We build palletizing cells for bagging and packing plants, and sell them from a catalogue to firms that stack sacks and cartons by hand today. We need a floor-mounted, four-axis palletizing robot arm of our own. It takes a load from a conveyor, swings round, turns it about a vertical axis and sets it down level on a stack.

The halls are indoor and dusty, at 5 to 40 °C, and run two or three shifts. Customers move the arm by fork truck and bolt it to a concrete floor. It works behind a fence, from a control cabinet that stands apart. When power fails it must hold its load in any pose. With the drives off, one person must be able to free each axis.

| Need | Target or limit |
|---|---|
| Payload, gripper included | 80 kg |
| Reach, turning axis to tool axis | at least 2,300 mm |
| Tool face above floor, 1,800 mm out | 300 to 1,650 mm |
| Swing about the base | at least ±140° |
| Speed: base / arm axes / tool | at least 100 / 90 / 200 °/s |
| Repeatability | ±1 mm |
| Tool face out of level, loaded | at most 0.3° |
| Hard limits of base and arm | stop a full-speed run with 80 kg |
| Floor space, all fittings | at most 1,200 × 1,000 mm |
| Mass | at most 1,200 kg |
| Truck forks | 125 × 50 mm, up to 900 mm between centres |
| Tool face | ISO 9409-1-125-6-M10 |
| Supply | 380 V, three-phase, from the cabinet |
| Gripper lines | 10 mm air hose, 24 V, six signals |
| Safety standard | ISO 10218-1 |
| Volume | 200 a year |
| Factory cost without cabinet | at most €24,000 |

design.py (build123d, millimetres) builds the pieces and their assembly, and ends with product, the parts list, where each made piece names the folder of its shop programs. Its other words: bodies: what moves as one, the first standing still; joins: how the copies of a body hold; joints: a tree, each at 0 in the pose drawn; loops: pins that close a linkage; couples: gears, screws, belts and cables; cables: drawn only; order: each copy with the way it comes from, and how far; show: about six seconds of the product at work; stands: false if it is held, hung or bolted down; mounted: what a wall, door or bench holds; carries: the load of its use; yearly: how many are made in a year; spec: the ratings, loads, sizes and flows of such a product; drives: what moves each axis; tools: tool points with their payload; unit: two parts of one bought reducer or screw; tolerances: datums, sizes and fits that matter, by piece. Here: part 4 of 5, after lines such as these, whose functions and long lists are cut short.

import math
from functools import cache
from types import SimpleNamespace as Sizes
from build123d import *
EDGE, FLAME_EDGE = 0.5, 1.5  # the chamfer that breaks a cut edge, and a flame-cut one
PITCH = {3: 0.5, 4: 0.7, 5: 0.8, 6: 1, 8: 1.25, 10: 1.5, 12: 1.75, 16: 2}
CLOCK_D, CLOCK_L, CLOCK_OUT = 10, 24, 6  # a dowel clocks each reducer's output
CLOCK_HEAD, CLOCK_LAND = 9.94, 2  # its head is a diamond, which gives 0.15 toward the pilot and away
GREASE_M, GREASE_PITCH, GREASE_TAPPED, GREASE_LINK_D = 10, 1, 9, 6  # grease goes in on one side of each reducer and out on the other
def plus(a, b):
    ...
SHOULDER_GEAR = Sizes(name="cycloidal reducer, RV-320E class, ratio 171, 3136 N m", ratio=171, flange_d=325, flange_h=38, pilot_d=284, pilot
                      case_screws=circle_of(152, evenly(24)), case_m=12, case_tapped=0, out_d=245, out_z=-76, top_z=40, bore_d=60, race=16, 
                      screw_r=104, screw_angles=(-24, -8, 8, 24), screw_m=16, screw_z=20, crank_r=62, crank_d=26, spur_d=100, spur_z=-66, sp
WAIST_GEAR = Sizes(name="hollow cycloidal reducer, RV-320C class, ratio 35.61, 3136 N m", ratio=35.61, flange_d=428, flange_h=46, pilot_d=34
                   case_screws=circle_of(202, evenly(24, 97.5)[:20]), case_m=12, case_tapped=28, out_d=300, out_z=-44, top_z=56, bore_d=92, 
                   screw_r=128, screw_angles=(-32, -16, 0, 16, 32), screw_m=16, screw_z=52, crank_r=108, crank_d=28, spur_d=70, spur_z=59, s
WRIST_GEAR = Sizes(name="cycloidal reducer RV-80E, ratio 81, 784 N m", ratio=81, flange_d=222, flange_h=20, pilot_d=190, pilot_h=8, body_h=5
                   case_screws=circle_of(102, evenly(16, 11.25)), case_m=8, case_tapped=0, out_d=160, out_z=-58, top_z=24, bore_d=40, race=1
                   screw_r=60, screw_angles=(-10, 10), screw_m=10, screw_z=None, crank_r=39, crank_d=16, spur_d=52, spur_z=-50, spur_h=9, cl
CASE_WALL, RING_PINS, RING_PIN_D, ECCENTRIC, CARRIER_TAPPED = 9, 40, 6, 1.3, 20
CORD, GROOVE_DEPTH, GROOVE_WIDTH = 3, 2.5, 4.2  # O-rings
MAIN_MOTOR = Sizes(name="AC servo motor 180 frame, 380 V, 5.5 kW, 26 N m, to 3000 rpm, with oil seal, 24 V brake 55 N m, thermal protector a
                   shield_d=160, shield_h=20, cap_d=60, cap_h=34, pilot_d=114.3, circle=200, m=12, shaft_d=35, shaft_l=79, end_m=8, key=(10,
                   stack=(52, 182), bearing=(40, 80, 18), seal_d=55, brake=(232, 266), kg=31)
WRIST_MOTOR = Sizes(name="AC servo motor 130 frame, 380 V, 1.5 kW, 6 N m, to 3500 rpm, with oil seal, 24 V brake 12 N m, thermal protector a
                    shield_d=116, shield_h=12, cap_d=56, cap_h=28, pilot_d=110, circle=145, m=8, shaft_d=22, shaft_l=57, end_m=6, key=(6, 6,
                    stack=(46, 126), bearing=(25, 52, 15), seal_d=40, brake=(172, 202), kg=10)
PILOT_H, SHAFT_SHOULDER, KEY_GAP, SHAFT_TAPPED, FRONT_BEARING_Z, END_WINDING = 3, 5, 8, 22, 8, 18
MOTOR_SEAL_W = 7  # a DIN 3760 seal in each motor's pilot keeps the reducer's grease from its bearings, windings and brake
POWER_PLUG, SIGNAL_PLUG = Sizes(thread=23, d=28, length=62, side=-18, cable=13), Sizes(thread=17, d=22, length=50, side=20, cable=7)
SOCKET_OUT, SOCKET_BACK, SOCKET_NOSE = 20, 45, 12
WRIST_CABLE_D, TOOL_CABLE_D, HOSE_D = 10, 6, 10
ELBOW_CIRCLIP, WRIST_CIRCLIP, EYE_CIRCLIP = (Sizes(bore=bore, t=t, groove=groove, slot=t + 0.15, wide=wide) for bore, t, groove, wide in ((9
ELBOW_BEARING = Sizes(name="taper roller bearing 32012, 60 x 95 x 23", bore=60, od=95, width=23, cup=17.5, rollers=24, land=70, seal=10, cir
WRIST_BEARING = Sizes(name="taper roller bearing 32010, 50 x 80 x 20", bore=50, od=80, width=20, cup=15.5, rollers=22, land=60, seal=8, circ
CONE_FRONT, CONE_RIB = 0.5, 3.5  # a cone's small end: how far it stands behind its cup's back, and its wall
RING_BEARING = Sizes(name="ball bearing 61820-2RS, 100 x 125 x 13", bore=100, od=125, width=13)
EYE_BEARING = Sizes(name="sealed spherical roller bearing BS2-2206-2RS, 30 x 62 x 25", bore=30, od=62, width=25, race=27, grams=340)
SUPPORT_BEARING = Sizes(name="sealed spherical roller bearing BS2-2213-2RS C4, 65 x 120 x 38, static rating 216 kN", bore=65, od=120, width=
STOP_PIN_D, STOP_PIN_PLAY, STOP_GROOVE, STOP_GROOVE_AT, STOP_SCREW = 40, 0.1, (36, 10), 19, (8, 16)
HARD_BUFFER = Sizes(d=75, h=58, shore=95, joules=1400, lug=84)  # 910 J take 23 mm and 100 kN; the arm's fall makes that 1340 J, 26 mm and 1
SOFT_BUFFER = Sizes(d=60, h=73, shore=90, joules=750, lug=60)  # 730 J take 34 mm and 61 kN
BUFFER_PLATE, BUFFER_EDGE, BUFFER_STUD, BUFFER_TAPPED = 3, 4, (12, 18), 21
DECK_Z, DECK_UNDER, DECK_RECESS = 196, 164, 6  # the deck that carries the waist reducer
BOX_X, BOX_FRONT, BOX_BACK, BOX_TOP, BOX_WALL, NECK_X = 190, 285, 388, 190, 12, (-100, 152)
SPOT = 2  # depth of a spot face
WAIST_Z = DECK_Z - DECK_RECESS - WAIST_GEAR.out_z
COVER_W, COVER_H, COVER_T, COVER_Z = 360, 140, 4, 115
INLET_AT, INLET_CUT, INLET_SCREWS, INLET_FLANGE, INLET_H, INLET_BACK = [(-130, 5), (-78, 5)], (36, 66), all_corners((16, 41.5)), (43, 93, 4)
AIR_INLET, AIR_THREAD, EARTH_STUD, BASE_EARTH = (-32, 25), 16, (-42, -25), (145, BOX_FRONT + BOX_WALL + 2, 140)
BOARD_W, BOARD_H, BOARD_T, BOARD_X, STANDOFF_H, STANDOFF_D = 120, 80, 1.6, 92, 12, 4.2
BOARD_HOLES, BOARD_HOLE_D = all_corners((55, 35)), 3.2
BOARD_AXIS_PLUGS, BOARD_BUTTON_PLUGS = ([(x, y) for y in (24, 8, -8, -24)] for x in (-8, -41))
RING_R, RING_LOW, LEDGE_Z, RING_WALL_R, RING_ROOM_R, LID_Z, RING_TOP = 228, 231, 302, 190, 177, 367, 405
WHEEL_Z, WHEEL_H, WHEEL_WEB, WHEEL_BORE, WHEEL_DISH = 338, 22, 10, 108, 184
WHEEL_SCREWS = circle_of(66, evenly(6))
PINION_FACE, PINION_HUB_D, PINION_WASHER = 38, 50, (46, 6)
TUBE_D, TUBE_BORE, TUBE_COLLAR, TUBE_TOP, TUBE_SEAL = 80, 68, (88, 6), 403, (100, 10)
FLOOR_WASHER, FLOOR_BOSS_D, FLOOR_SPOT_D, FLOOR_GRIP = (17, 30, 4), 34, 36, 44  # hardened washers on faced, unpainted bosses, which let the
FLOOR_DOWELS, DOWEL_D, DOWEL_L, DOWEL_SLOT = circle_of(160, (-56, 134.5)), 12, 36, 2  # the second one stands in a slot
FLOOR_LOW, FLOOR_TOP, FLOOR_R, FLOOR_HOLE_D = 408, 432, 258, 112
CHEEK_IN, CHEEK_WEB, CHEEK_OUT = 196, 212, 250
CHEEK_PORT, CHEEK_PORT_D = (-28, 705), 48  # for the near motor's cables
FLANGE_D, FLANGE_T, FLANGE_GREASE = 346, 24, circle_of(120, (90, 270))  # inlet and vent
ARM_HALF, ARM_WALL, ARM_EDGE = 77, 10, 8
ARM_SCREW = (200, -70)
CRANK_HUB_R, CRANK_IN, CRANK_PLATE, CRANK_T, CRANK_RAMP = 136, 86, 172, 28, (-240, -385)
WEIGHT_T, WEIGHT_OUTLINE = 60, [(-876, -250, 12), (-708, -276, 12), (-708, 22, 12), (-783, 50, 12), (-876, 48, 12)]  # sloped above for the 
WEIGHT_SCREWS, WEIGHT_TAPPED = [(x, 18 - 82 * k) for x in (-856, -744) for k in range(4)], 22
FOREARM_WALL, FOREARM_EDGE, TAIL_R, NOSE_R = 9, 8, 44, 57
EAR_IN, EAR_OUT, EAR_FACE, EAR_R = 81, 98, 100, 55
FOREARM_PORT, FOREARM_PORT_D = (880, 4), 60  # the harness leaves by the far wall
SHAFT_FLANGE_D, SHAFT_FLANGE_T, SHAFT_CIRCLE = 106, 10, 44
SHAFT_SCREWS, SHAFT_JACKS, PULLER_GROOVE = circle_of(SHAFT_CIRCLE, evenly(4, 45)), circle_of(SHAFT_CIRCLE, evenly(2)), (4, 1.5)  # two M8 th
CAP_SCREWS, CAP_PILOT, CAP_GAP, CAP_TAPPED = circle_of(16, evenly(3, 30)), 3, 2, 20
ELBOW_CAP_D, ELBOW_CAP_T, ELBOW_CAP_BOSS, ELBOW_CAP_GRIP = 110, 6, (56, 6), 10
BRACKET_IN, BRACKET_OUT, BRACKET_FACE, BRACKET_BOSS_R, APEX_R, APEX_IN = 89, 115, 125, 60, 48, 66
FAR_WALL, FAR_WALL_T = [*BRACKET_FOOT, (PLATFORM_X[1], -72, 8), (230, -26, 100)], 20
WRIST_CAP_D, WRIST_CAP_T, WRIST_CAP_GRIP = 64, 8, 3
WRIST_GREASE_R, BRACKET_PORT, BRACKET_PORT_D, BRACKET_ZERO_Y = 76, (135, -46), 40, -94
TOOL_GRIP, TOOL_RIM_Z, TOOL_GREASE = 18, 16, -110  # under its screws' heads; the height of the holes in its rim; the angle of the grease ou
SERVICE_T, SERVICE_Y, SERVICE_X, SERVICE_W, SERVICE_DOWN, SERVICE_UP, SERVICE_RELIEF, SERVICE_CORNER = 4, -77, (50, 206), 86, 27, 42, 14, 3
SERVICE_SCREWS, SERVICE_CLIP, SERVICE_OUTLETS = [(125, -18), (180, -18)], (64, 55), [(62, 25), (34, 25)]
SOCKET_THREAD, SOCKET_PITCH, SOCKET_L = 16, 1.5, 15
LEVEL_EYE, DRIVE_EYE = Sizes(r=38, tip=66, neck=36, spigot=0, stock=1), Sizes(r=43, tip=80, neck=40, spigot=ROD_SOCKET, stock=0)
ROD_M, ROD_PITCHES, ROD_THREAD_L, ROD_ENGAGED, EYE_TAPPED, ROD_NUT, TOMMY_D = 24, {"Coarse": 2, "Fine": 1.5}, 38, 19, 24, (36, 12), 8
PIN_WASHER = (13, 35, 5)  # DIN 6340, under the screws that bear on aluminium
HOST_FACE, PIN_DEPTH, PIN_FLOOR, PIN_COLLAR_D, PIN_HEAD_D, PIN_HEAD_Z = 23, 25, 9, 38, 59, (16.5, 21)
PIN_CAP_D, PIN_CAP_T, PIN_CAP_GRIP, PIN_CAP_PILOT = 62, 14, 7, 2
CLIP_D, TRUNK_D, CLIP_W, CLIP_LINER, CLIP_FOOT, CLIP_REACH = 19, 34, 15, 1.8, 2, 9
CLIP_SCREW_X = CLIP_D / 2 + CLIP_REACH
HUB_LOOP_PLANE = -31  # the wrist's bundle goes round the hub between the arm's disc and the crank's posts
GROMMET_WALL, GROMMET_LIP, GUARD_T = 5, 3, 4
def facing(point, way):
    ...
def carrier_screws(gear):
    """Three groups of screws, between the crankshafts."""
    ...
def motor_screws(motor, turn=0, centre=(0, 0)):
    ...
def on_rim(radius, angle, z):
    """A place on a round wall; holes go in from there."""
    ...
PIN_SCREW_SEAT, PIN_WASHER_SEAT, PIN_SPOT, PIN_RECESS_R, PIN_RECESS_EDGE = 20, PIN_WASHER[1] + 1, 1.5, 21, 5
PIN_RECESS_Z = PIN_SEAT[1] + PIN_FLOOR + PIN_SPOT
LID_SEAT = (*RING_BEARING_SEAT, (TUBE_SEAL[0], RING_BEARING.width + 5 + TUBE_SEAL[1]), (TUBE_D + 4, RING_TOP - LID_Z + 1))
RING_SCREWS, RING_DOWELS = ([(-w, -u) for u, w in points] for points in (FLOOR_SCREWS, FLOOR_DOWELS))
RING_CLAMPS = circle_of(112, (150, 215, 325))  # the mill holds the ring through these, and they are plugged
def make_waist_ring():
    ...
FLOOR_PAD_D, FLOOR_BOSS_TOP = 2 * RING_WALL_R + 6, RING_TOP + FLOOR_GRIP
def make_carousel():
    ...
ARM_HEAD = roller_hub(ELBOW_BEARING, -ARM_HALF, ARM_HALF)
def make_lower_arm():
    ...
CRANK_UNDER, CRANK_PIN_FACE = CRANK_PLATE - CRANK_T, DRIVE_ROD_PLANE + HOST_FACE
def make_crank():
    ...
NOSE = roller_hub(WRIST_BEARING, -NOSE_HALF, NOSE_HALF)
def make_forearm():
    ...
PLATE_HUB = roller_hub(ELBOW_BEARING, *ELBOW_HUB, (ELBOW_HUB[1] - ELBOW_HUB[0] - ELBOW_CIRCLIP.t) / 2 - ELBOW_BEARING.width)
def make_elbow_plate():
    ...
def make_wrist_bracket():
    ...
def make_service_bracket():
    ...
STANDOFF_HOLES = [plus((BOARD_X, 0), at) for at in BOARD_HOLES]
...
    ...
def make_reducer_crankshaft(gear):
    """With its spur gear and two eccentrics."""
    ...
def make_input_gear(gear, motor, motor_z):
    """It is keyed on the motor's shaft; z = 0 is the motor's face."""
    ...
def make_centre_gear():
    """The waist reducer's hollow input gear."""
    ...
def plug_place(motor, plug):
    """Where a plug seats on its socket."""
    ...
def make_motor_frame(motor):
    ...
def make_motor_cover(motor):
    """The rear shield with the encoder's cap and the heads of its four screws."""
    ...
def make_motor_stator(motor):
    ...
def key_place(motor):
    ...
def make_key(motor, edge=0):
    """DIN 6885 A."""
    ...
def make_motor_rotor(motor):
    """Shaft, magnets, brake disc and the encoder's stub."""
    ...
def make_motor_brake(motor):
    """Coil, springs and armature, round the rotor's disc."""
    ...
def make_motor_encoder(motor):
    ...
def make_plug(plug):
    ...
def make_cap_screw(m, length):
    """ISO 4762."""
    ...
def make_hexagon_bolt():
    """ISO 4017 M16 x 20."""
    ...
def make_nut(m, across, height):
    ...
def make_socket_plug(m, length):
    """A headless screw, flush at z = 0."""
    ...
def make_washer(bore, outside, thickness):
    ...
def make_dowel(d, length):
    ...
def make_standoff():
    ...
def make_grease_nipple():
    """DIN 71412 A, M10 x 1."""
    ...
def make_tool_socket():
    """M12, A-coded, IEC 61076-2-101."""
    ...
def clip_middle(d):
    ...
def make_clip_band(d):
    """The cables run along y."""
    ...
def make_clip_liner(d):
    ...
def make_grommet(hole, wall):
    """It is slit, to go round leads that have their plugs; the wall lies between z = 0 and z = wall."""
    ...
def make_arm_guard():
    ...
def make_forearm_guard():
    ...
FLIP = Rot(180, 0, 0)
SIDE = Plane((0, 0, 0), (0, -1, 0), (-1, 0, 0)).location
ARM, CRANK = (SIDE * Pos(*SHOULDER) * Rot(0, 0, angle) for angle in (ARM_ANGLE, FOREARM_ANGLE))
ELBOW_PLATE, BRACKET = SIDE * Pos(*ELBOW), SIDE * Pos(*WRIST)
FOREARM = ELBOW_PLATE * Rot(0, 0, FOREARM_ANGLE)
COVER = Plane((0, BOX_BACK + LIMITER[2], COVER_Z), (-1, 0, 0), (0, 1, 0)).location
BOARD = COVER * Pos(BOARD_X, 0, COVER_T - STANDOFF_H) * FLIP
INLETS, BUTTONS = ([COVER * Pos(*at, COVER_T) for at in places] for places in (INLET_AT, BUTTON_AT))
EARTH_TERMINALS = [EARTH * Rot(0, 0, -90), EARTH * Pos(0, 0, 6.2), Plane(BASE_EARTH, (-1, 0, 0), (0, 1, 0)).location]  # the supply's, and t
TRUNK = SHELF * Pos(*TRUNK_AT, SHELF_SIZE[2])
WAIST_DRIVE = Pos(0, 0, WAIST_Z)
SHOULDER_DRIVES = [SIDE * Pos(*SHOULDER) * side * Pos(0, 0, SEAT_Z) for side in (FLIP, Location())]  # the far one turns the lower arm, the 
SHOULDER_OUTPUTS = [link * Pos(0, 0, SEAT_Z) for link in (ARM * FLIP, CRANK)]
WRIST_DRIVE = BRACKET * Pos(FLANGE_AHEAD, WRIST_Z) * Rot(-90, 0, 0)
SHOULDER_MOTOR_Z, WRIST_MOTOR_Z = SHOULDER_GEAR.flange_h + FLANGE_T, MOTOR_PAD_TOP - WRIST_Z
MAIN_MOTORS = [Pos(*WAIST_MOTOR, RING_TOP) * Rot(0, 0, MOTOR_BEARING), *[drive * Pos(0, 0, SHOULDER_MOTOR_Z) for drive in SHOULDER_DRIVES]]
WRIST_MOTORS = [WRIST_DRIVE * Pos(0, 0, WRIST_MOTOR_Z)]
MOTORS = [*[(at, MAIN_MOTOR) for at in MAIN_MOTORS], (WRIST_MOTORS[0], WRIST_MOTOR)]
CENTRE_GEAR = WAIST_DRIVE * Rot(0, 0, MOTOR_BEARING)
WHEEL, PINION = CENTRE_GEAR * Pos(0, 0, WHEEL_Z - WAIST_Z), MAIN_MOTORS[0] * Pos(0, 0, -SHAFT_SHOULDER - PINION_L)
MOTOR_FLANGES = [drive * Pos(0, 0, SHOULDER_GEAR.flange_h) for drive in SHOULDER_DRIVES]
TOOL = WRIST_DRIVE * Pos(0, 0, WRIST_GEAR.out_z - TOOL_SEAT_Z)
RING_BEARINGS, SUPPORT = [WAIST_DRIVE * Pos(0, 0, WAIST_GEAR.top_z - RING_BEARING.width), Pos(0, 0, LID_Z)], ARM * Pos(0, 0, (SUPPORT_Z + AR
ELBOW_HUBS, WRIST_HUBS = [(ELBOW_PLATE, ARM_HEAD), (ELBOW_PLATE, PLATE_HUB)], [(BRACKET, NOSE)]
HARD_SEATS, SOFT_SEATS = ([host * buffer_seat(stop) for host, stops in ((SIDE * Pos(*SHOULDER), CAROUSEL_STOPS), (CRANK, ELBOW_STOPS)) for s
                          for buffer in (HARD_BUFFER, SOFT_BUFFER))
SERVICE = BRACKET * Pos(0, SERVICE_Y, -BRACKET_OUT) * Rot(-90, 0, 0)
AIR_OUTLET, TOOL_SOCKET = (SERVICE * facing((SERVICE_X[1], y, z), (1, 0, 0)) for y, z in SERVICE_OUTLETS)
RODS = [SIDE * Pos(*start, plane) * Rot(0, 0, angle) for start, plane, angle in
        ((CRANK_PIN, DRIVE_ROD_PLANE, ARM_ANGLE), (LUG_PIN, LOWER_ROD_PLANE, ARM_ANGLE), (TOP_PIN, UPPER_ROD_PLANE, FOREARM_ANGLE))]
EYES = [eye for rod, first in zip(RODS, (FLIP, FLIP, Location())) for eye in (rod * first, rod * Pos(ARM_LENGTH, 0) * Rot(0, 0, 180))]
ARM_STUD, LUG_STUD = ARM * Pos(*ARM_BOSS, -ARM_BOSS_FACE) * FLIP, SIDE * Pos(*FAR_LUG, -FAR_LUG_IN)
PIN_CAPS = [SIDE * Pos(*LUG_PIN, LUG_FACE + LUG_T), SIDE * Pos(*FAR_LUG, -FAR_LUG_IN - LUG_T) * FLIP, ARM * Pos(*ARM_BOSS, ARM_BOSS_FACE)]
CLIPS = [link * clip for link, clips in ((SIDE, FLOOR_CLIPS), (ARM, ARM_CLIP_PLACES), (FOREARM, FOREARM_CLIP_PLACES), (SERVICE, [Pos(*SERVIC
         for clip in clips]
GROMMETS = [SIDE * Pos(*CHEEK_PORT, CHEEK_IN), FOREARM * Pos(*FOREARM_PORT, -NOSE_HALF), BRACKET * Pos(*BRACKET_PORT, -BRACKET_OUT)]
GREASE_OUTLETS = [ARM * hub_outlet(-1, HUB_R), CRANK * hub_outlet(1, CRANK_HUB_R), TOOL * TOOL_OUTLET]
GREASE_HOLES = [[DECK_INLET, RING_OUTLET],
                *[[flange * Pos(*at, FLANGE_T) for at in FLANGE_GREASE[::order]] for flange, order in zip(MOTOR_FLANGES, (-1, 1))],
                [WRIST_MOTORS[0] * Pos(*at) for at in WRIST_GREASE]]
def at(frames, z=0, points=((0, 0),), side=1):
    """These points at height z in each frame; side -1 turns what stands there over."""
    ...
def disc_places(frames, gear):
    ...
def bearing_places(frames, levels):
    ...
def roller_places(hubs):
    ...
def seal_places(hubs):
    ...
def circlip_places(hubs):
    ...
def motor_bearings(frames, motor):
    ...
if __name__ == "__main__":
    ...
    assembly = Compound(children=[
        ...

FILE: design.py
        *[place * piece for piece in [make_nut(6, 10, 5.2)] for place in at(EARTH_TERMINALS[:2], 1)],  # Earth nut
        EARTH_TERMINALS[2] * Pos(0, 0, 1) * make_cap_screw(6, 10),  # Earth screw-1
        *[place * piece for piece in [make_standoff()] for place in at([COVER], COVER_T, STANDOFF_HOLES, -1)],  # Standoff
        BOARD * make_board(),  # Brake and battery board-1
        *[place * piece for piece in [make_cap_screw(3, 8)] for place in at([BOARD], BOARD_T, BOARD_HOLES)],  # Board screw
        Location() * make_cable_tube(),  # Cable tube-1
        *[place * piece for piece in [make_tube_liner()] for place in [Pos(0, 0, TUBE_LOW) * FLIP, Pos(0, 0, TUBE_TOP)]],  # Tube liner
        WAIST_DRIVE * make_reducer_case(WAIST_GEAR),  # Waist reducer case-1
        WAIST_DRIVE * make_reducer_carrier(WAIST_GEAR),  # Waist reducer carrier-1
        *[place * piece for piece in [make_reducer_disc(WAIST_GEAR)] for place in disc_places([WAIST_DRIVE], WAIST_GEAR)],  # Waist reducer disc
        *[place * piece for piece in [make_reducer_crankshaft(WAIST_GEAR)] for place in at([WAIST_DRIVE], 0, crankshafts(WAIST_GEAR))],  # Waist reducer crankshaft
        *[place * piece for piece in [make_outer_ring(*main_bearing(WAIST_GEAR))] for place in bearing_places([WAIST_DRIVE], bearing_levels(WAIST_GEAR))],  # Waist main bearing outer ring
        *[place * piece for piece in [make_inner_ring(*main_bearing(WAIST_GEAR))] for place in bearing_places([WAIST_DRIVE], bearing_levels(WAIST_GEAR))],  # Waist main bearing inner ring
        *[place * piece for piece in [make_lip_seal(WAIST_GEAR.out_d, main_bearing(WAIST_GEAR)[1])] for place in at([WAIST_DRIVE], EDGE - WAIST_GEAR.body_h)],  # Waist reducer seal
        *[place * piece for piece in [make_o_ring(case_ring(WAIST_GEAR)[0])] for place in at([WAIST_DRIVE], case_ring(WAIST_GEAR)[1])],  # Waist case O-ring
        *[place * piece for piece in [make_o_ring(carrier_ring(WAIST_GEAR))] for place in at([WAIST_DRIVE], WAIST_GEAR.out_z + GROOVE_DEPTH / 2)],  # Waist carrier O-ring
        CENTRE_GEAR * make_centre_gear(),  # Waist input gear-1
        *[place * piece for piece in [make_cap_screw(16, 120)] for place in at([WAIST_DRIVE], WAIST_GEAR.screw_z, carrier_screws(WAIST_GEAR))],  # Waist carrier screw, thread lock
        *[place * piece for piece in [make_outer_ring(RING_BEARING.bore, RING_BEARING.od, RING_BEARING.width)] for place in RING_BEARINGS],  # Ring bearing outer ring
        *[place * piece for piece in [make_inner_ring(RING_BEARING.bore, RING_BEARING.od, RING_BEARING.width)] for place in RING_BEARINGS],  # Ring bearing inner ring
        WHEEL * make_centre_wheel(),  # Centre wheel-1
        *[place * piece for piece in [make_cap_screw(8, 25)] for place in at([WHEEL], WHEEL_WEB, WHEEL_SCREWS)],  # Wheel screw, thread lock
        PINION * make_pinion(),  # Pinion-1
        PINION * FLIP * make_pinion_washer(),  # Pinion washer-1
        PINION * FLIP * Pos(0, 0, PINION_WASHER[1]) * make_cap_screw(8, 25),  # Pinion screw, thread lock-1
        Location() * make_waist_ring(),  # Waist ring-1
        Pos(0, 0, LID_Z + LID_SEAT[2][1]) * FLIP * make_lip_seal(TUBE_D, *TUBE_SEAL),  # Tube seal-1
        *[place * piece for piece in [make_cap_screw(12, 45)] for place in at([Location()], LEDGE_Z - SPOT, WAIST_GEAR.case_screws)],  # Waist ring screw
        *[place * piece for piece in [make_socket_plug(12, 12)] for place in at([Location()], RING_TOP - 1, RING_CLAMPS)],  # Lid plug, thread lock
        *[place * piece for piece in [make_dowel(DOWEL_D, DOWEL_L)] for place in at([Location()], RING_TOP - DOWEL_L / 2, RING_DOWELS)],  # Dowel
        SIDE * make_carousel(),  # Carousel-1
        *[place * piece for piece in [make_washer(*FLOOR_WASHER)] for place in at([Location()], FLOOR_BOSS_TOP, RING_SCREWS)],  # Carousel washer
        *[place * piece for piece in [make_cap_screw(16, 70)] for place in at([Location()], FLOOR_BOSS_TOP + FLOOR_WASHER[2], RING_SCREWS)],  # Carousel screw, thread lock
        *[place * piece for piece in [make_reducer_case(SHOULDER_GEAR)] for place in SHOULDER_DRIVES],  # Shoulder reducer case
        *[place * piece for piece in [make_reducer_carrier(SHOULDER_GEAR)] for place in SHOULDER_OUTPUTS],  # Shoulder reducer carrier
        *[place * piece for piece in [make_reducer_disc(SHOULDER_GEAR)] for place in disc_places(SHOULDER_OUTPUTS, SHOULDER_GEAR)],  # Shoulder reducer disc
        *[place * piece for piece in [make_reducer_crankshaft(SHOULDER_GEAR)] for place in at(SHOULDER_OUTPUTS, 0, crankshafts(SHOULDER_GEAR))],  # Shoulder reducer crankshaft
        *[place * piece for piece in [make_outer_ring(*main_bearing(SHOULDER_GEAR))] for place in bearing_places(SHOULDER_DRIVES, bearing_levels(SHOULDER_GEAR))],  # Shoulder main bearing outer ring
        *[place * piece for piece in [make_inner_ring(*main_bearing(SHOULDER_GEAR))] for place in bearing_places(SHOULDER_OUTPUTS, bearing_levels(SHOULDER_GEAR))],  # Shoulder main bearing inner ring
        *[place * piece for piece in [make_lip_seal(SHOULDER_GEAR.out_d, main_bearing(SHOULDER_GEAR)[1])] for place in at(SHOULDER_DRIVES, EDGE - SHOULDER_GEAR.body_h)],  # Shoulder reducer seal
        *[place * piece for piece in [make_o_ring(case_ring(SHOULDER_GEAR)[0])] for place in at(SHOULDER_DRIVES, case_ring(SHOULDER_GEAR)[1])],  # Shoulder case O-ring
        *[place * piece for piece in [make_o_ring(carrier_ring(SHOULDER_GEAR))] for place in at(SHOULDER_OUTPUTS, SHOULDER_GEAR.out_z + GROOVE_DEPTH / 2)],  # Shoulder carrier O-ring
        *[place * piece for piece in [make_input_gear(SHOULDER_GEAR, MAIN_MOTOR, SHOULDER_MOTOR_Z)] for place in MAIN_MOTORS[1:]],  # Shoulder input gear
        *[place * piece for piece in [make_cap_screw(8, 65)] for place in at(SHOULDER_DRIVES, SHOULDER_GEAR.spur_z, side=-1)],  # Shoulder gear screw, thread lock
        *[place * piece for piece in [make_cap_screw(16, 120)] for place in at(SHOULDER_OUTPUTS, SHOULDER_GEAR.screw_z, carrier_screws(SHOULDER_GEAR))],  # Shoulder carrier screw, thread lock
        *[place * piece for piece in [make_motor_flange()] for place in MOTOR_FLANGES],  # Motor flange
        *[place * piece for piece in [make_cap_screw(12, 80)] for place in at(MOTOR_FLANGES, FLANGE_T, SHOULDER_GEAR.case_screws)],  # Flange screw
        *[place * piece for piece in [make_motor_frame(MAIN_MOTOR)] for place in MAIN_MOTORS],  # Main motor frame
        *[place * piece for piece in [make_motor_cover(MAIN_MOTOR)] for place in at(MAIN_MOTORS, MAIN_MOTOR.body_h)],  # Main motor cover
        *[place * piece for piece in [make_motor_stator(MAIN_MOTOR)] for place in MAIN_MOTORS],  # Main motor stator
        *[place * piece for piece in [make_motor_rotor(MAIN_MOTOR)] for place in MAIN_MOTORS],  # Main motor rotor
        *[place * piece for piece in [make_motor_brake(MAIN_MOTOR)] for place in MAIN_MOTORS],  # Main motor brake
        *[place * piece for piece in [make_motor_encoder(MAIN_MOTOR)] for place in MAIN_MOTORS],  # Main motor encoder
        *[place * piece for piece in [make_outer_ring(*MAIN_MOTOR.bearing)] for place in motor_bearings(MAIN_MOTORS, MAIN_MOTOR)],  # Main motor bearing outer ring
        *[place * piece for piece in [make_inner_ring(*MAIN_MOTOR.bearing)] for place in motor_bearings(MAIN_MOTORS, MAIN_MOTOR)],  # Main motor bearing inner ring
        *[place * piece for piece in [make_lip_seal(MAIN_MOTOR.bearing[0], MAIN_MOTOR.seal_d, MOTOR_SEAL_W)] for place in at(MAIN_MOTORS, MOTOR_SEAL_W - PILOT_H, side=-1)],  # Main motor seal
        *[place * piece for piece in [make_key(MAIN_MOTOR, MAIN_MOTOR.key[0] / 20)] for place in [motor * key_place(MAIN_MOTOR) for motor in MAIN_MOTORS]],  # Main motor key
        *[place * piece for piece in [make_o_ring(motor_ring(MAIN_MOTOR))] for place in at(MAIN_MOTORS, GROOVE_DEPTH / 2)],  # Main motor O-ring
        *[place * piece for piece in [make_cap_screw(12, 35)] for place in at(MAIN_MOTORS, MAIN_MOTOR.flange_h, motor_screws(MAIN_MOTOR))],  # Main motor screw, thread lock
        ARM * make_lower_arm(),  # Lower arm-1
        ARM * Pos(*ARM_SCREW, ARM_HALF - SPOT) * make_hexagon_bolt(),  # Arm bolt-1
        ARM_STUD * make_arm_stud(),  # Arm stud-1
        LUG_STUD * make_lug_stud(),  # Lug stud-1
        *[place * piece for piece in [make_pin_cap()] for place in PIN_CAPS],  # Pin cap
        PIN_CAPS[1] * Pos(0, 0, PIN_CAP_GRIP) * make_cap_screw(12, 35),  # Lug stud screw, thread lock-1
        PIN_CAPS[2] * Pos(0, 0, PIN_CAP_GRIP) * make_cap_screw(12, 180),  # Arm stud screw, thread lock-1
        CRANK * make_crank(),  # Crank-1
        SUPPORT * make_spherical_outer_ring(SUPPORT_BEARING),  # Support bearing outer ring-1
        SUPPORT * make_spherical_inner_ring(SUPPORT_BEARING),  # Support bearing inner ring-1

        CRANK * Pos(0, 0, CRANK_UNDER - WEIGHT_T) * make_counterweight(),  # Counterweight-1
        *[place * piece for piece in [make_cap_screw(12, 45)] for place in at([CRANK], CRANK_PLATE - SPOT, WEIGHT_SCREWS)],  # Counterweight screw, thread lock
        FOREARM * make_forearm(),  # Forearm-1
        ELBOW_PLATE * make_elbow_plate(),  # Elbow plate-1
        *[place * piece for piece in [make_cup(ELBOW_BEARING)] for place in roller_places(ELBOW_HUBS)],  # Elbow bearing cup
        *[place * piece for piece in [make_cone(ELBOW_BEARING)] for place in roller_places(ELBOW_HUBS)],  # Elbow bearing cone
        *[place * piece for piece in [make_lip_seal(ELBOW_BEARING.land, ELBOW_BEARING.od, ELBOW_BEARING.seal)] for place in seal_places(ELBOW_HUBS)],  # Elbow lip seal
        *[place * piece for piece in [make_circlip(ELBOW_CIRCLIP)] for place in circlip_places(ELBOW_HUBS)],  # Elbow circlip
        *[place * piece for piece in [make_cup(WRIST_BEARING)] for place in roller_places(WRIST_HUBS)],  # Wrist bearing cup
        *[place * piece for piece in [make_cone(WRIST_BEARING)] for place in roller_places(WRIST_HUBS)],  # Wrist bearing cone
        *[place * piece for piece in [make_lip_seal(WRIST_BEARING.land, WRIST_BEARING.od, WRIST_BEARING.seal)] for place in seal_places(WRIST_HUBS)],  # Wrist lip seal
        *[place * piece for piece in [make_circlip(WRIST_CIRCLIP)] for place in circlip_places(WRIST_HUBS)],  # Wrist circlip
        FOREARM * make_elbow_shaft(),  # Elbow shaft-1
        FOREARM * Pos(0, 0, ELBOW_PIVOT.cone) * make_elbow_sleeve(),  # Elbow sleeve-1
        FOREARM * Pos(0, 0, ELBOW_PIVOT.cap_z) * make_elbow_cap(),  # Elbow cap-1
        *[place * piece for piece in [make_cap_screw(8, 30)] for place in at([FOREARM], ELBOW_PIVOT.cap_z + ELBOW_CAP_GRIP, CAP_SCREWS)],  # Elbow cap screw, thread lock
        BRACKET * make_wrist_bracket(),  # Wrist bracket-1
        BRACKET * make_wrist_shaft(),  # Wrist shaft-1
        BRACKET * Pos(0, 0, WRIST_PIVOT.cone) * make_wrist_sleeve(),  # Wrist sleeve-1
        BRACKET * Pos(0, 0, WRIST_PIVOT.cap_z) * make_wrist_cap(),  # Wrist cap-1
        *[place * piece for piece in [make_cap_screw(8, 25)] for place in at([BRACKET], WRIST_PIVOT.cap_z + WRIST_CAP_GRIP, CAP_SCREWS)],  # Wrist cap screw, thread lock
        FOREARM * Pos(0, 0, ARM_HEAD.backs[0] - CONE_FRONT) * make_elbow_spacer(),  # Elbow spacer-1
        FOREARM * Pos(0, 0, PLATE_HUB.backs[0] - CONE_FRONT) * make_plate_spacer(),  # Plate spacer-1
        BRACKET * Pos(0, 0, NOSE.backs[0] - CONE_FRONT) * make_wrist_spacer(),  # Wrist spacer-1
        *[place * piece for piece in [make_cap_screw(8, 25)] for place in at([FOREARM * Pos(0, 0, -EAR_FACE), BRACKET * Pos(0, 0, -BRACKET_FACE)], -SHAFT_FLANGE_T, SHAFT_SCREWS, -1)],  # Shaft screw, thread lock
        WRIST_DRIVE * make_reducer_case(WRIST_GEAR),  # Wrist reducer case-1
        WRIST_DRIVE * make_reducer_carrier(WRIST_GEAR),  # Wrist reducer carrier-1
        *[place * piece for piece in [make_reducer_disc(WRIST_GEAR)] for place in disc_places([WRIST_DRIVE], WRIST_GEAR)],  # Wrist reducer disc
        *[place * piece for piece in [make_reducer_crankshaft(WRIST_GEAR)] for place in at([WRIST_DRIVE], 0, crankshafts(WRIST_GEAR))],  # Wrist reducer crankshaft
        *[place * piece for piece in [make_outer_ring(*main_bearing(WRIST_GEAR))] for place in bearing_places([WRIST_DRIVE], bearing_levels(WRIST_GEAR))],  # Wrist main bearing outer ring
        *[place * piece for piece in [make_inner_ring(*main_bearing(WRIST_GEAR))] for place in bearing_places([WRIST_DRIVE], bearing_levels(WRIST_GEAR))],  # Wrist main bearing inner ring
        *[place * piece for piece in [make_lip_seal(WRIST_GEAR.out_d, main_bearing(WRIST_GEAR)[1])] for place in at([WRIST_DRIVE], EDGE - WRIST_GEAR.body_h)],  # Wrist reducer seal
        *[place * piece for piece in [make_o_ring(case_ring(WRIST_GEAR)[0])] for place in at([WRIST_DRIVE], case_ring(WRIST_GEAR)[1])],  # Wrist case O-ring
        *[place * piece for piece in [make_o_ring(carrier_ring(WRIST_GEAR))] for place in at([WRIST_DRIVE], WRIST_GEAR.out_z + GROOVE_DEPTH / 2)],  # Wrist carrier O-ring
        *[place * piece for piece in [make_input_gear(WRIST_GEAR, WRIST_MOTOR, WRIST_MOTOR_Z)] for place in WRIST_MOTORS],  # Wrist input gear
        *[place * piece for piece in [make_cap_screw(6, 50)] for place in at([WRIST_DRIVE], WRIST_GEAR.spur_z, side=-1)],  # Wrist gear screw, thread lock
        *[place * piece for piece in [make_cap_screw(8, 35)] for place in at([WRIST_DRIVE], 0, WRIST_GEAR.case_screws, -1)],  # Wrist reducer screw
        *[place * piece for piece in [make_motor_frame(WRIST_MOTOR)] for place in WRIST_MOTORS],  # Wrist motor frame
        *[place * piece for piece in [make_motor_cover(WRIST_MOTOR)] for place in at(WRIST_MOTORS, WRIST_MOTOR.body_h)],  # Wrist motor cover
        *[place * piece for piece in [make_motor_stator(WRIST_MOTOR)] for place in WRIST_MOTORS],  # Wrist motor stator
        *[place * piece for piece in [make_motor_rotor(WRIST_MOTOR)] for place in WRIST_MOTORS],  # Wrist motor rotor
        *[place * piece for piece in [make_motor_brake(WRIST_MOTOR)] for place in WRIST_MOTORS],  # Wrist motor brake
        *[place * piece for piece in [make_motor_encoder(WRIST_MOTOR)] for place in WRIST_MOTORS],  # Wrist motor encoder
        *[place * piece for piece in [make_outer_ring(*WRIST_MOTOR.bearing)] for place in motor_bearings(WRIST_MOTORS, WRIST_MOTOR)],  # Wrist motor bearing outer ring
        *[place * piece for piece in [make_inner_ring(*WRIST_MOTOR.bearing)] for place in motor_bearings(WRIST_MOTORS, WRIST_MOTOR)],  # Wrist motor bearing inner ring
        *[place * piece for piece in [make_lip_seal(WRIST_MOTOR.bearing[0], WRIST_MOTOR.seal_d, MOTOR_SEAL_W)] for place in at(WRIST_MOTORS, MOTOR_SEAL_W - PILOT_H, side=-1)],  # Wrist motor seal
        *[place * piece for piece in [make_key(WRIST_MOTOR, WRIST_MOTOR.key[0] / 20)] for place in [motor * key_place(WRIST_MOTOR) for motor in WRIST_MOTORS]],  # Wrist motor key
        *[place * piece for piece in [make_o_ring(motor_ring(WRIST_MOTOR))] for place in at(WRIST_MOTORS, GROOVE_DEPTH / 2)],  # Wrist motor O-ring
        *[place * piece for piece in [make_cap_screw(8, 30)] for place in at(WRIST_MOTORS, WRIST_MOTOR.flange_h, motor_screws(WRIST_MOTOR))],  # Wrist motor screw, thread lock
        TOOL * make_tool_flange(),  # Tool flange-1
        *[place * piece for piece in [make_cap_screw(10, 35)] for place in at([TOOL], TOOL_SEAT_Z - TOOL_GRIP, carrier_screws(WRIST_GEAR), -1)],  # Tool flange screw, thread lock
        RODS[0] * Pos(DRIVE_EYE.tip, 0) * Rot(0, 90, 0) * make_drive_rod(),  # Drive rod-1
        *[place * piece for piece in [make_drive_eye()] for place in EYES[:2]],  # Drive eye
        *[place * piece for piece in [make_levelling_rod()] for place in [rod * Pos(LEVEL_EYE.tip - ROD_ENGAGED, 0) * Rot(0, 90, 0) for rod in RODS[1:]]],  # Levelling rod
        *[place * piece for piece in [make_coarse_eye()] for place in EYES[2::2]],  # Coarse eye
        *[place * piece for piece in [make_fine_eye()] for place in EYES[3::2]],  # Fine eye
        *[place * piece for piece in [make_nut(ROD_M, *ROD_NUT)] for place in [eye * on_rim(LEVEL_EYE.tip, 0, 0) for eye in EYES[2::2]]],  # Coarse lock nut
        *[place * piece for piece in [make_nut(ROD_M, *ROD_NUT)] for place in [eye * on_rim(LEVEL_EYE.tip, 0, 0) for eye in EYES[3::2]]],  # Fine lock nut
        *[place * piece for piece in [make_spherical_outer_ring(EYE_BEARING)] for place in EYES],  # Eye bearing outer ring
        *[place * piece for piece in [make_spherical_inner_ring(EYE_BEARING)] for place in EYES],  # Eye bearing inner ring
        *[place * piece for piece in [make_circlip(EYE_CIRCLIP)] for place in at(EYES, CONE_Z)],  # Circlip
        *[place * piece for piece in [make_pin_spacer()] for place in at(EYES, -HOST_FACE)],  # Pin spacer
        *[place * piece for piece in [make_thrust_washer()] for place in at(EYES, THRUST_Z - HOST_FACE)],  # Thrust washer
        *[place * piece for piece in [make_rod_pin()] for place in EYES],  # Rod pin
        *[place * piece for piece in [make_cap_screw(12, 35)] for place in at(EYES[:3], PIN_SPOT - HOST_FACE - PIN_RECESS_Z, side=-1)],  # Pin screw, thread lock
        *[place * piece for piece in [make_washer(*PIN_WASHER)] for place in at(EYES[3:], PIN_SPOT - HOST_FACE - PIN_RECESS_Z, side=-1)],  # Pin washer
        *[place * piece for piece in [make_cap_screw(12, 40)] for place in at(EYES[3:], PIN_SPOT - HOST_FACE - PIN_RECESS_Z - PIN_WASHER[2], side=-1)],  # Lever pin screw, thread lock
        *[place * piece for piece in [make_grease_nipple()] for place in [holes[0] for holes in GREASE_HOLES]],  # Grease nipple
        *[place * piece for piece in [make_socket_plug(GREASE_M, 8)] for place in at([*[holes[1] for holes in GREASE_HOLES], *GREASE_OUTLETS], -EDGE)],  # Grease plug
        *[place * piece for piece in [make_plug(POWER_PLUG)] for place in [frame * plug_place(motor, POWER_PLUG) for frame, motor in MOTORS]],  # Power plug
        *[place * piece for piece in [make_plug(SIGNAL_PLUG)] for place in [frame * plug_place(motor, SIGNAL_PLUG) for frame, motor in MOTORS]],  # Signal plug
        SERVICE * make_service_bracket(),  # Service bracket-1
        *[place * piece for piece in [make_cap_screw(6, 16)] for place in [SERVICE * facing((x, SERVICE_T, z), (0, 1, 0)) for x, z in SERVICE_SCREWS]],  # Service screw, thread lock
        TOOL_SOCKET * make_tool_socket(),  # Tool socket-1
        TOOL_SOCKET * Pos(0, 0, -SERVICE_T) * FLIP * make_nut(SOCKET_THREAD, 19, 2.8),  # Socket nut-1
        *[place * piece for piece in [make_clip_band(CLIP_D)] for place in CLIPS],  # Cable clip band
        *[place * piece for piece in [make_clip_liner(CLIP_D)] for place in CLIPS],  # Cable clip liner
        *[place * piece for piece in [make_cap_screw(6, 10)] for place in at(CLIPS, CLIP_FOOT, [(CLIP_SCREW_X, 0)])],  # Clip screw, thread lock
        GROMMETS[0] * make_grommet(CHEEK_PORT_D, CHEEK_WEB - CHEEK_IN),  # Cheek grommet-1
        GROMMETS[1] * make_grommet(FOREARM_PORT_D, FOREARM_WALL),  # Forearm grommet-1
        GROMMETS[2] * make_grommet(BRACKET_PORT_D, FAR_WALL_T),  # Wrist grommet-1
        ARM * make_arm_guard(),  # Arm edge guard-1
        FOREARM * make_forearm_guard(),  # Forearm edge guard-1
    ])


# The product

RED = "#d8382e paint"
UP, DOWN, NEAR, FAR, FRONT, BACK = [0, 0, 1], [0, 0, -1], [-1, 0, 0], [1, 0, 0], [0, -1, 0], [0, 1, 0]


def point(frame, *local):
    return [round(v, 3) for v in (frame * Pos(*local, *[0] * (3 - len(local)))).position]


def heading(frame, *local):
    return [round(v, 5) for v in (frame * Pos(*local)).position - frame.position]


# Cap screws are of class 12.9. Those that turn, are short, bear a reversing load or open into a grease room are set with thread lock, which also seals them.
# Those that bear on aluminium or mild steel, or go into aluminium, are tightened as class 8.8: M12 to 80 N m, M8 to 24 N m.
LOCKED = {"Pin screw", "Lever pin screw", "Lug stud screw", "Arm stud screw", "Elbow cap screw", "Wrist cap screw", "Shaft screw", "Pinion screw", "Wheel screw", "Shoulder gear screw", "Wrist gear screw",
          "Clip screw", "Waist carrier screw", "Shoulder carrier screw", "Tool flange screw", "Main motor screw", "Wrist motor screw", "Counterweight screw", "Lid plug", "Stop screw", "Service screw",
          "Carousel screw", "Hard buffer plate", "Soft buffer plate"}


def called(name):
    return f"{name}, thread lock" if name in LOCKED else name


def some(name, count=1, index=0):
    """The copies of a piece that belong to one of several like sets."""
    return [f"{called(name)}-{index * count + k + 1}" for k in range(count)]


def nth(index, *names):
    return [f"{called(name)}-{index + 1}" for name in names]


def thread(male, d, pitch, start, end, x=0, y=0):
    return {"male": male, "d": d, "pitch": pitch, "from": [x, y, start], "to": [x, y, end]}


def made(material, finish, *names, **more):
    return {name: {"folder": name.lower().replace(" ", "_"), "material": material, "finish": finish, **more} for name in names}


def bought(name, material, finish, grams, *threads):
    return {"bought": name, "material": material, "finish": finish, "grams": round(grams, 1), **({"threads": list(threads)} if threads else {})}


def screws(finish, **sizes):
    return {called(name.replace("_", " ")): {"bought": f"ISO4762 {size}", "finish": finish} for name, size in sizes.items()}


def reducer_pieces(name, gear):
    def part(share, finish="ground steel", *threads):
        return bought(gear.name, "alloy steel", finish, 1000 * gear.kg * share, *threads)

    case = [thread(False, gear.case_m, PITCH[gear.case_m], gear.flange_h, gear.flange_h - gear.case_tapped, *at) for at in gear.case_screws if gear.case_tapped]
    carrier = [thread(False, gear.screw_m, PITCH[gear.screw_m], gear.out_z, gear.out_z + CARRIER_TAPPED, *at) for at in carrier_screws(gear) if not gear.screw_z]
    stem = [thread(False, 8, PITCH[8], WHEEL_Z - WAIST_Z, WHEEL_Z - WAIST_Z - 22, *at) for at in WHEEL_SCREWS if gear is WAIST_GEAR]
    return {f"{name} reducer case": part(0.3, RED, *case), f"{name} reducer carrier": part(0.41, "ground steel", *carrier), f"{name} reducer disc": part(0.07),
            f"{name} reducer crankshaft": part(0.012 if gear is WAIST_GEAR else 0.024), f"{name} main bearing outer ring": part(0.014), f"{name} main bearing inner ring": part(0.014),
            f"{name} input gear": part(0.05 if gear is WAIST_GEAR else 0.018, "ground steel", *stem), f"{name} reducer seal": bought(gear.name, "rubber NBR", "black rubber", 4 * gear.kg),
            f"{name} case O-ring": {"bought": f"ORING {case_ring(gear)[0]:g}x{CORD}"}, f"{name} carrier O-ring": {"bought": f"ORING {carrier_ring(gear)}x{CORD}"}}


def motor_pieces(name, motor):
    def part(share, material, finish, *threads):
        return bought(motor.name, material, finish, 1000 * motor.kg * share, *threads)

    sockets = [thread(True, plug.thread, 1, z, z - SOCKET_NOSE, x, y) for plug in (POWER_PLUG, SIGNAL_PLUG) for x, y, z in [point(plug_place(motor, plug))]]
    shaft = thread(False, motor.end_m, PITCH[motor.end_m], -motor.shaft_l, SHAFT_TAPPED - motor.shaft_l)
    return {f"{name} motor frame": part(0.22, "aluminium", RED, *sockets), f"{name} motor cover": part(0.012, "aluminium", RED), f"{name} motor stator": part(0.38, "electrical steel", "copper"),
            f"{name} motor rotor": part(0.26, "steel", "ground steel", shaft), f"{name} motor brake": part(0.1, "steel", "zinc steel"), f"{name} motor encoder": part(0.004, "plastic", "black plastic"),
            f"{name} motor bearing outer ring": part(0.006, "bearing steel", "ground steel"), f"{name} motor bearing inner ring": part(0.006, "bearing steel", "ground steel"),
            f"{name} motor seal": part(0.0006, "rubber NBR", "black rubber"),
            f"{name} motor key": bought("parallel key DIN6885 A {} x {} x {}, steel C45".format(*motor.key), "steel C45", "bright steel", 0.0075 * math.prod(motor.key)),
            f"{name} motor O-ring": {"bought": f"ORING {motor_ring(motor)}x{CORD}"}}


def circlip_piece(circlip):
    grams = 0.016 * circlip.bore * circlip.t * circlip.wide
    return {**bought(f"bore circlip DIN 472 {circlip.bore} x {circlip.t}, groove {circlip.groove} x {circlip.slot:g}", "spring steel", "blackened spring steel", grams), "flexible": True}


def rod_end_pieces(name, pitch):
    eye = {"male": False, "d": ROD_M, "pitch": pitch, "from": [LEVEL_EYE.tip, 0, 0], "to": [LEVEL_EYE.tip - EYE_TAPPED, 0, 0]}
    return {**made("structural steel S355", RED, f"{name} eye", threads=[eye]),
            f"{name} lock nut": bought(f"thin nut ISO 8675 M{ROD_M}x{pitch}, steel", "zinc steel", RED, 60, thread(False, ROD_M, pitch, 0, ROD_NUT[1]))}


def pivot_pieces(name, bearing):
    return {f"{name} bearing cup": bought(bearing.name, "bearing steel", "ground steel", 0.35 * bearing.grams), f"{name} bearing cone": bought(bearing.name, "bearing steel", "ground steel", 0.65 * bearing.grams),
            f"{name} lip seal": bought(f"rotary shaft seal {bearing.land} x {bearing.od} x {bearing.seal}, type A, nbr", "rubber NBR", "black rubber", bearing.od / 2),
            f"{name} circlip": circlip_piece(bearing.circlip)}


def buffer_pieces(name, buffer):
    (m, length), area = BUFFER_STUD, math.pi * buffer.d ** 2 / 4
    sold = f"polyurethane buffer {buffer.d} x {buffer.h}, {buffer.shore} Shore A, {buffer.joules} J, on a steel plate with stud M{m} x {length}"
    return {f"{name} buffer pad": bought(sold, "TPU", "#a82820 plastic", 0.0012 * area * (buffer.h - BUFFER_PLATE)),
            called(f"{name} buffer plate"): bought(sold, "zinc steel", "zinc steel", 0.00785 * area * BUFFER_PLATE + 14, thread(True, m, PITCH[m], 0, -length))}


def case_side(name, k=0):
    return [*nth(k, f"{name} reducer case", f"{name} reducer seal"), *some(f"{name} main bearing outer ring", 2, k)]


def output_side(name, k=0):
    return [*nth(k, f"{name} reducer carrier"), *some(f"{name} reducer disc", 2, k), *some(f"{name} reducer crankshaft", 3, k), *some(f"{name} main bearing inner ring", 2, k)]


def motor_fixed(name, k=0):
    return [*nth(k, *[f"{name} motor {part}" for part in ("frame", "cover", "stator", "brake", "encoder", "seal")]), *some(f"{name} motor bearing outer ring", 2, k)]


def motor_moving(name, k=0):
    return [*nth(k, f"{name} motor rotor"), *some(f"{name} motor bearing inner ring", 2, k)]


def motor_fittings(name, k, axis):
    return [*motor_fixed(name, k), *nth(k, f"{name} motor O-ring"), *some(f"{name} motor screw", 4, k), *nth(axis, "Power plug", "Signal plug", "Grease plug"), *nth(axis, "Grease nipple") * (axis > 0)]


def pin_screw(k):
    return nth(k, "Pin screw") if k < 3 else nth(k - 3, "Pin washer", "Lever pin screw")


def pin(k):
    return [*nth(k, "Rod pin", "Pin spacer", "Thrust washer", "Eye bearing inner ring"), *pin_screw(k)]


def buffers(name, *numbers):
    return [copy for k in numbers for copy in nth(k, f"{name} buffer pad", f"{name} buffer plate")]


def ring_bearing(k):
    return nth(k, "Ring bearing outer ring", "Ring bearing inner ring")


def clips(*numbers):
    return [copy for k in numbers for copy in nth(k, "Cable clip band", "Cable clip liner", "Clip screw")]


ROD_PARTS = [("Drive rod-1", some("Drive eye", 2), []), *[(f"Levelling rod-{k + 1}", nth(k, "Coarse eye", "Fine eye"), nth(k, "Coarse lock nut", "Fine lock nut")) for k in range(2)]]
ROD_NAMES = ("drive rod", "lower rod", "upper rod")


def put(copies, way=None, travel=None):
    return {"put": [copies] if isinstance(copies, str) else copies, **({"from": way, "travel": travel} if way else {})}


def aside(name, way, travel, *steps):
    """Built on the bench, then put in as one."""
    return [{"group": name, "steps": list(steps)}, put(f"@{name}", way, travel)]


def back(way):
    return [-v for v in way]


def reducer_steps(name, k, frame):
    way = heading(frame, 0, 0, 1)
    return aside(f"{name} reducer {k + 1}".lower(), back(way) if name == "Wrist" else way, 260, put(case_side(name, k) + output_side(name, k)),
                 put(nth(k, f"{name} case O-ring"), way, 20), put(nth(k, f"{name} carrier O-ring"), back(way), 10))


def motor_steps(name, k, frame, *gear):
    """The waist's motor and its plugs come in from behind, under the lower arm."""
    way, group, from_behind = heading(frame, 0, 0, 1), f"{name} motor {k + 1}".lower(), frame is MAIN_MOTORS[0]
    bench = [put(motor_fixed(name, k) + motor_moving(name, k)), put(nth(k, f"{name} motor O-ring"), back(way), 100), put(nth(k, f"{name} motor key"), heading(frame, 1, 0, 0), 20),
             *[put(copy, back(way), 100) for copy in gear]]
    lifted, aside_of = ([[0, 0, 170], [0, 400, 0]], [[-100, 0, 0], [0, 400, 0]]) if from_behind else ([heading(frame, 0, 0, 420)], [heading(frame, -40, 0, 0), heading(frame, 0, 0, 500)])
    screwed = {"put": some(f"{name} motor screw", 4, k), "path": [[0, 0, 360], [0, 400, 0]] if from_behind else [heading(frame, 0, 0, 40)]}
    return [{"group": group, "steps": bench}, {"put": [f"@{group}"], "path": lifted}, screwed,
            {"put": nth(k if name == "Main" else 3, "Power plug", "Signal plug"), "path": [heading(frame, 0, 0, -16), *aside_of]}]


def hub_steps(name, k, spacer, *circlips):
    def side(n, way):
        return [put(nth(n, f"{name} bearing cup", f"{name} bearing cone"), way, 45), put(nth(n, f"{name} lip seal"), way, 20)]

    return [*[put(nth(n, f"{name} circlip"), way, 50) for n, way in zip(circlips, (FAR, NEAR))], *side(2 * k, FAR), put(spacer, NEAR, 140), *side(2 * k + 1, NEAR)]


def buffer_step(name, k, *onward):
    """It is turned in by hand, and nipped up with a strap wrench."""
    return {"put": buffers(name, k), "path": [heading({"Hard": HARD_SEATS, "Soft": SOFT_SEATS}[name][k], 0, 0, 25), *onward]}


def clip_steps(*numbers):
    return [step for n in numbers for way in [heading(CLIPS[n], 0, 0, 1)] for step in (put(nth(n, "Cable clip band", "Cable clip liner"), way, 60), put(nth(n, "Clip screw"), way, 20))]


def rod_steps(k):
    bar, eyes, nuts = ROD_PARTS[k]
    bench, pins = [put(bar), *[put(nut, heading(EYES[n], -1, 0, 0), 40) for n, nut in enumerate(nuts, 2 * k)]], []
    for n, eye in enumerate(eyes, 2 * k):
        way = heading(EYES[n], 0, 0, 1)
        bench += [put(eye, heading(EYES[n], -1, 0, 0), 25), put(nth(n, "Eye bearing outer ring", "Eye bearing inner ring"), way, 40), put(nth(n, "Circlip"), way, 15),
                  put(nth(n, "Thrust washer"), back(way), 15), put(nth(n, "Pin spacer"), back(way), 15)]
        pins += [put(nth(n, "Rod pin"), way, 75), *([put("Pin cap-1", NEAR, 20)] if n == 2 else []), *[put(copy, back(way), 130) for copy in pin_screw(n)]]
    return [*aside(ROD_NAMES[k], UP if k else heading(RODS[k], 0, 1, 0), 250, *bench), *pins]


def hinge(name, on, moves, frame, **more):
    return {"name": name, "type": "hinge", "on": on, "moves": moves, "at": point(frame), "axis": heading(frame, 0, 0, 1), **more}


def drive(joint, name, k, rated, peak, speed):
    return {"joint": joint, "by": nth(k, f"{name} motor stator", f"{name} motor rotor"), "rated": rated, "peak": peak, "speed": speed, "brake": True}


def held_to(face, *bores, position=0.1):
    """A piece's seating face, and its bores (place, diameter, fit, and perhaps a position of its own), of which the first locates it."""
    return {"general": "ISO 2768-mK", "datums": [list(face), list(bores[0][0])],
            "features": [{"at": list(at), "d": d, "size": fit, "position": own[0] if own else position, "ra": 1.6} for at, d, fit, *own in bores]}


def cable(d, finish, *corners):
    """A cable through corners (body, point), which are rounded."""
    spots, radius = [Vector(p) for _, p in corners], 3.5 * d + 4
    ways = [(b - a).normalized() for a, b in zip(spots, spots[1:])]
    stations = [(corners[0][0], spots[0], ways[0])]
    for k in range(1, len(spots) - 1):
        reach = radius * math.tan(math.radians(ways[k - 1].get_angle(ways[k])) / 2)
        stations += [(corners[k][0], spots[k] - ways[k - 1] * reach, ways[k - 1]), (corners[k][0], spots[k] + ways[k] * reach, ways[k])][:2 if reach > 1 else 1]
    stations.append((corners[-1][0], spots[-1], ways[-1]))
    return {"d": d, "finish": finish, "through": [[body, [round(v, 1) for v in spot], [round(v, 3) for v in way]] for body, spot, way in stations]}


def on(body, frame, *spots):
    return [(body, point(frame, *spot)) for spot in spots]


def up_the_waist(ends, in_trunk, in_tube):
    """Through the clamp on the connector plate, and in a loop that lets the plate be drawn out by 150."""
    u, y, w = point(TRUNK, in_trunk[0], 0, clip_middle(TRUNK_D) + in_trunk[1])
    start, depth = ends
    corner = (start[0], BOX_BACK - depth, start[2])
    entry = (u, y + 28, w) if abs(start[0] - u) < 80 else (u, corner[1] - 8, w)  # those from the board cross the box
    return on("base", Location(), start, corner, entry, (u, y - 50, w), (u, y - 125, w - 72), (in_tube[0], -80, w - 72), (*in_tube, DECK_UNDER - 14), (*in_tube, DECK_Z))


def into_plug(body, axis, plug, *before):
    """The last corners, from the plug's tail."""
    frame, motor = MOTORS[axis]
    return on(body, frame * plug_place(motor, plug) * Pos(0, 0, -plug.length), *before, (0, 0, 8))


def to_waist_motor(plug, in_tube, in_clip):
    """Clamped on the carousel's floor, and back in a loop."""
    return [*on("carousel", Location(), (*in_tube, FLOOR_TOP + CLIP_Z)), *on("carousel", CLIPS[3], (in_clip, 56, CLIP_Z), (-84 - in_clip, 50, CLIP_Z + 64), (-78 - in_clip, -30, CLIP_Z + 60)),
            *into_plug("carousel", 0, plug, (0, 0, -52))]


def to_shoulder_motor(k, plug, in_tube, in_clip):
    """Clamped on the floor and on the cheek: round the back of the far one, and through the near one's port."""
    u, z = plus(CHEEK_PORT, (-in_clip - 6.5, plug.cable))
    if k:
        outward = [*on("carousel", CLIPS[10], (in_clip, -64, CLIP_Z)), *on("carousel", SIDE, (u, z, CHEEK_IN - CLIP_Z - GROMMET_LIP), (u, z, 290))]
    else:
        outward = on("carousel", CLIPS[9], *[(in_clip, y, CLIP_Z) for y in (-72, 90)])
    return [*on("carousel", Location(), (*in_tube, FLOOR_TOP + CLIP_Z)), *on("carousel", CLIPS[k], (-in_clip, (62, 78)[k], CLIP_Z)), *outward, *into_plug("carousel", k + 1, plug, (0, 0, -60))]


def to_wrist(in_tube, across, above):
    """Clamped on both sides of each joint, with a loop for its range: behind the hub, out of the arm's top window into the forearm, and round the far side of the wrist."""
    def clip(body, k):
        return on(body, CLIPS[k], *[(across, y if body == "forearm" else -y, CLIP_Z + above) for y in (-20, 20)])

    def run(body, frame, *spots, plane=0):
        return on(body, frame, *[(x, y + above, plane + across) for x, y in spots])

    x, y = FOREARM_PORT
    return [*on("carousel", Location(), (*in_tube, FLOOR_TOP + CLIP_Z + above)), *on("carousel", CLIPS[2], (across, 120, CLIP_Z + above)),
            *run("carousel", SIDE, (200, 535), (30, 560), (30, 725), plane=HUB_LOOP_PLANE), *run("lower arm", ARM, (90, 45), (200, 22), plane=HUB_LOOP_PLANE),
            *clip("lower arm", 4), *clip("lower arm", 5), *run("lower arm", ARM, (800, -105), (935, -55), (1035, -52)), *run("forearm", FOREARM, (175, 200), (320, 165), (410, 68)),
            *clip("forearm", 6), *clip("forearm", 7), *on("forearm", FOREARM, (x - 32, y + above, across - 20), (x + 25, y + above, across - 165)),
            *on("wrist", CLIPS[8], (across, 150, CLIP_Z + above - 45), (across, 40, CLIP_Z + above))]


def to_wrist_motor(plug, across, above, side, drop):
    x, y = BRACKET_PORT
    return [*on("wrist", CLIPS[8], (across, SERVICE_CLIP[0] - x - side, CLIP_Z + above)), *into_plug("wrist", 3, plug, (0, 0, -drop))]


def to_outlet(outlet, depth, across, above):
    return [*on("wrist", CLIPS[8], (across, -30, CLIP_Z + above)), *on("wrist", outlet, (0, 0, -depth - 30), (0, 0, -depth))]


def to_board(d, frame, start, depth, pad):
    """From a part on the connector plate, in a loop of that depth, to its plug."""
    return cable(d, "black rubber", *on("base", frame, start, (*start[:2], -depth)), *on("base", BOARD, (*pad, depth - STANDOFF_H), (*pad, BOARD_T)))


POWER, SIGNAL, HOSE, CLIP_Z, INLET_END = "black rubber", "dark grey plastic", "black plastic", clip_middle(CLIP_D), -COVER_T - INLET_BACK
POWER_PINS = [(point(INLETS[0], x, y, INLET_END), 44) for x, y in ((8, -22), (-8, -22), (-8, -6), (8, -6))]

AXIS_PADS = [(point(BOARD, *at, BOARD_T), 46) for at in BOARD_AXIS_PLUGS]
POWER_IN_TUBE, SIGNAL_IN_TUBE = [(-2.5, 18.5), (19, -1.5), (-19, -2), (14, 15)], [(-17.5, 13.5), (14.5, -16.5), (-14, -17), (2.5, -11.5)]
POWER_IN_TRUNK, SIGNAL_IN_TRUNK = [(9.8, -5.2), (-9.6, -5.5), (0.3, 11.1), (10.9, 6.2)], [(4.2, -13.5), (-3.7, -13.6), (0.1, -7.7), (-2.5, 1.5)]
LEADS = [(POWER_PLUG, POWER, POWER_PINS, POWER_IN_TRUNK, POWER_IN_TUBE, -3.5), (SIGNAL_PLUG, SIGNAL, AXIS_PADS, SIGNAL_IN_TRUNK, SIGNAL_IN_TUBE, 6.5)]
TOOL_LINES = [(HOSE_D, HOSE, (point(COVER, *AIR_INLET, -12), 44), (-11, 6.2), (-2, 1.5), (5, -0.4), AIR_OUTLET, 12),
              (TOOL_CABLE_D, SIGNAL, (point(INLETS[1], 0, -14, INLET_END), 44), (4, 2.3), (-3, -22), (0, -6.7), TOOL_SOCKET, SOCKET_L - 4)]

PAYLOAD = 80  # kg

product = {
    "name": "Four-axis palletizing robot arm, 80 kg",
    "yearly": 200,
    "pieces": {
        **made("ductile iron", RED, "Base", "Waist ring", "Carousel", "Lower arm", "Crank", "Forearm"),
        **made("aluminium A356", RED, "Elbow plate", "Wrist bracket"),
        **made("mild steel S235", RED, "Fork pocket", "Pocket stub", "Pocket plate", "Connector plate", "Clamp shelf", "Counterweight", "Motor flange", "Service bracket"),
        **made("structural steel S355", RED, "Drive rod", "Drive eye"),
        **made("structural steel S355", RED, "Levelling rod", threads=[thread(True, ROD_M, pitch, end, end + way * ROD_THREAD_L) for pitch, end, way in zip(ROD_PITCHES.values(), (0, LEVEL_ROD_L), (1, -1))]),
        **{name: piece for end, pitch in ROD_PITCHES.items() for name, piece in rod_end_pieces(end, pitch).items()},
        **made("structural steel S355", "bright steel", "Waist stop pin"),
        **made("acetal (POM)", "black plastic", "Tube liner", "Thrust washer"),
        **made("steel C45", RED, "Elbow cap", "Wrist cap", "Pin cap", "Arm stud", "Lug stud", "Tool flange"),
        **made("steel C45", "bright steel", "Cable tube", "Pinion washer", "Pin spacer"),
        **made("steel C45", "ground steel", "Elbow spacer", "Plate spacer", "Wrist spacer"),
        **made("alloy steel 42CrMo4", "ground steel", "Elbow sleeve", "Wrist sleeve"),
        **made("alloy steel 42CrMo4", RED, "Elbow shaft", "Wrist shaft", "Rod pin"),
        **made("case-hardening steel 16MnCr5", "ground steel", "Pinion", "Centre wheel"),
        **made("rubber EPDM", "black rubber", "Gasket"),
        **made("FR4", "green", "Brake and battery board"),
        **reducer_pieces("Waist", WAIST_GEAR), **reducer_pieces("Shoulder", SHOULDER_GEAR), **reducer_pieces("Wrist", WRIST_GEAR),
        **motor_pieces("Main", MAIN_MOTOR), **motor_pieces("Wrist", WRIST_MOTOR),
        **pivot_pieces("Elbow", ELBOW_BEARING), **pivot_pieces("Wrist", WRIST_BEARING),
        **buffer_pieces("Hard", HARD_BUFFER), **buffer_pieces("Soft", SOFT_BUFFER),
        **{f"Ring bearing {ring} ring": bought(RING_BEARING.name, "bearing steel", "ground steel", 155) for ring in ("outer", "inner")},
        **{f"{name} bearing {ring} ring": bought(bearing.name, "bearing steel", "ground steel", bearing.grams / 2) for name, bearing in (("Eye", EYE_BEARING), ("Support", SUPPORT_BEARING)) for ring in ("outer", "inner")},
        **screws(RED, Pocket_screw="M12x30", Flange_screw="M12x80", Main_motor_screw="M12x35", Lug_stud_screw="M12x35", Arm_stud_screw="M12x180", Pin_screw="M12x35", Lever_pin_screw="M12x40",
                 Elbow_cap_screw="M8x30", Wrist_cap_screw="M8x25", Shaft_screw="M8x25", Waist_ring_screw="M12x45", Carousel_screw="M16x70"),
        **screws("blackened steel", Plate_screw="M6x16", Inlet_screw="M4x8", Board_screw="M3x8", Waist_carrier_screw="M16x120", Shoulder_carrier_screw="M16x120", Wheel_screw="M8x25",
                 Pinion_screw="M8x25", Shoulder_gear_screw="M8x65", Wrist_gear_screw="M6x50", Counterweight_screw="M12x45", Wrist_reducer_screw="M8x35", Wrist_motor_screw="M8x30",
                 Tool_flange_screw="M10x35", Clip_screw="M6x10", Trunk_clamp_screw="M6x8", Earth_screw="M6x10", Service_screw="M6x16"),
        "Arm bolt": {"bought": "ISO4017 M16x20", "finish": RED},
        called("Lid plug"): {"bought": "ISO4026 M12x12"},
        called("Stop screw"): {"bought": "ISO4026 M{}x{}".format(*STOP_SCREW)},
        "Pin washer": bought("heavy washer DIN 6340, 13 x 35 x 5, hardened", "steel C45", RED, 32),
        "Clocking dowel": bought(f"diamond locating pin, hardened, shank {CLOCK_D} p6 x {CLOCK_L - CLOCK_OUT}, head {CLOCK_HEAD} x {CLOCK_OUT}", "tool steel O1", "ground steel", 13),
        "Gasket washer": {"bought": "ISO7089 M6"},
        "Carousel washer": bought("hardened washer EN 14399-5, {} x {} x {}, 300 HV".format(*FLOOR_WASHER), "steel C45", "blackened steel", 15),
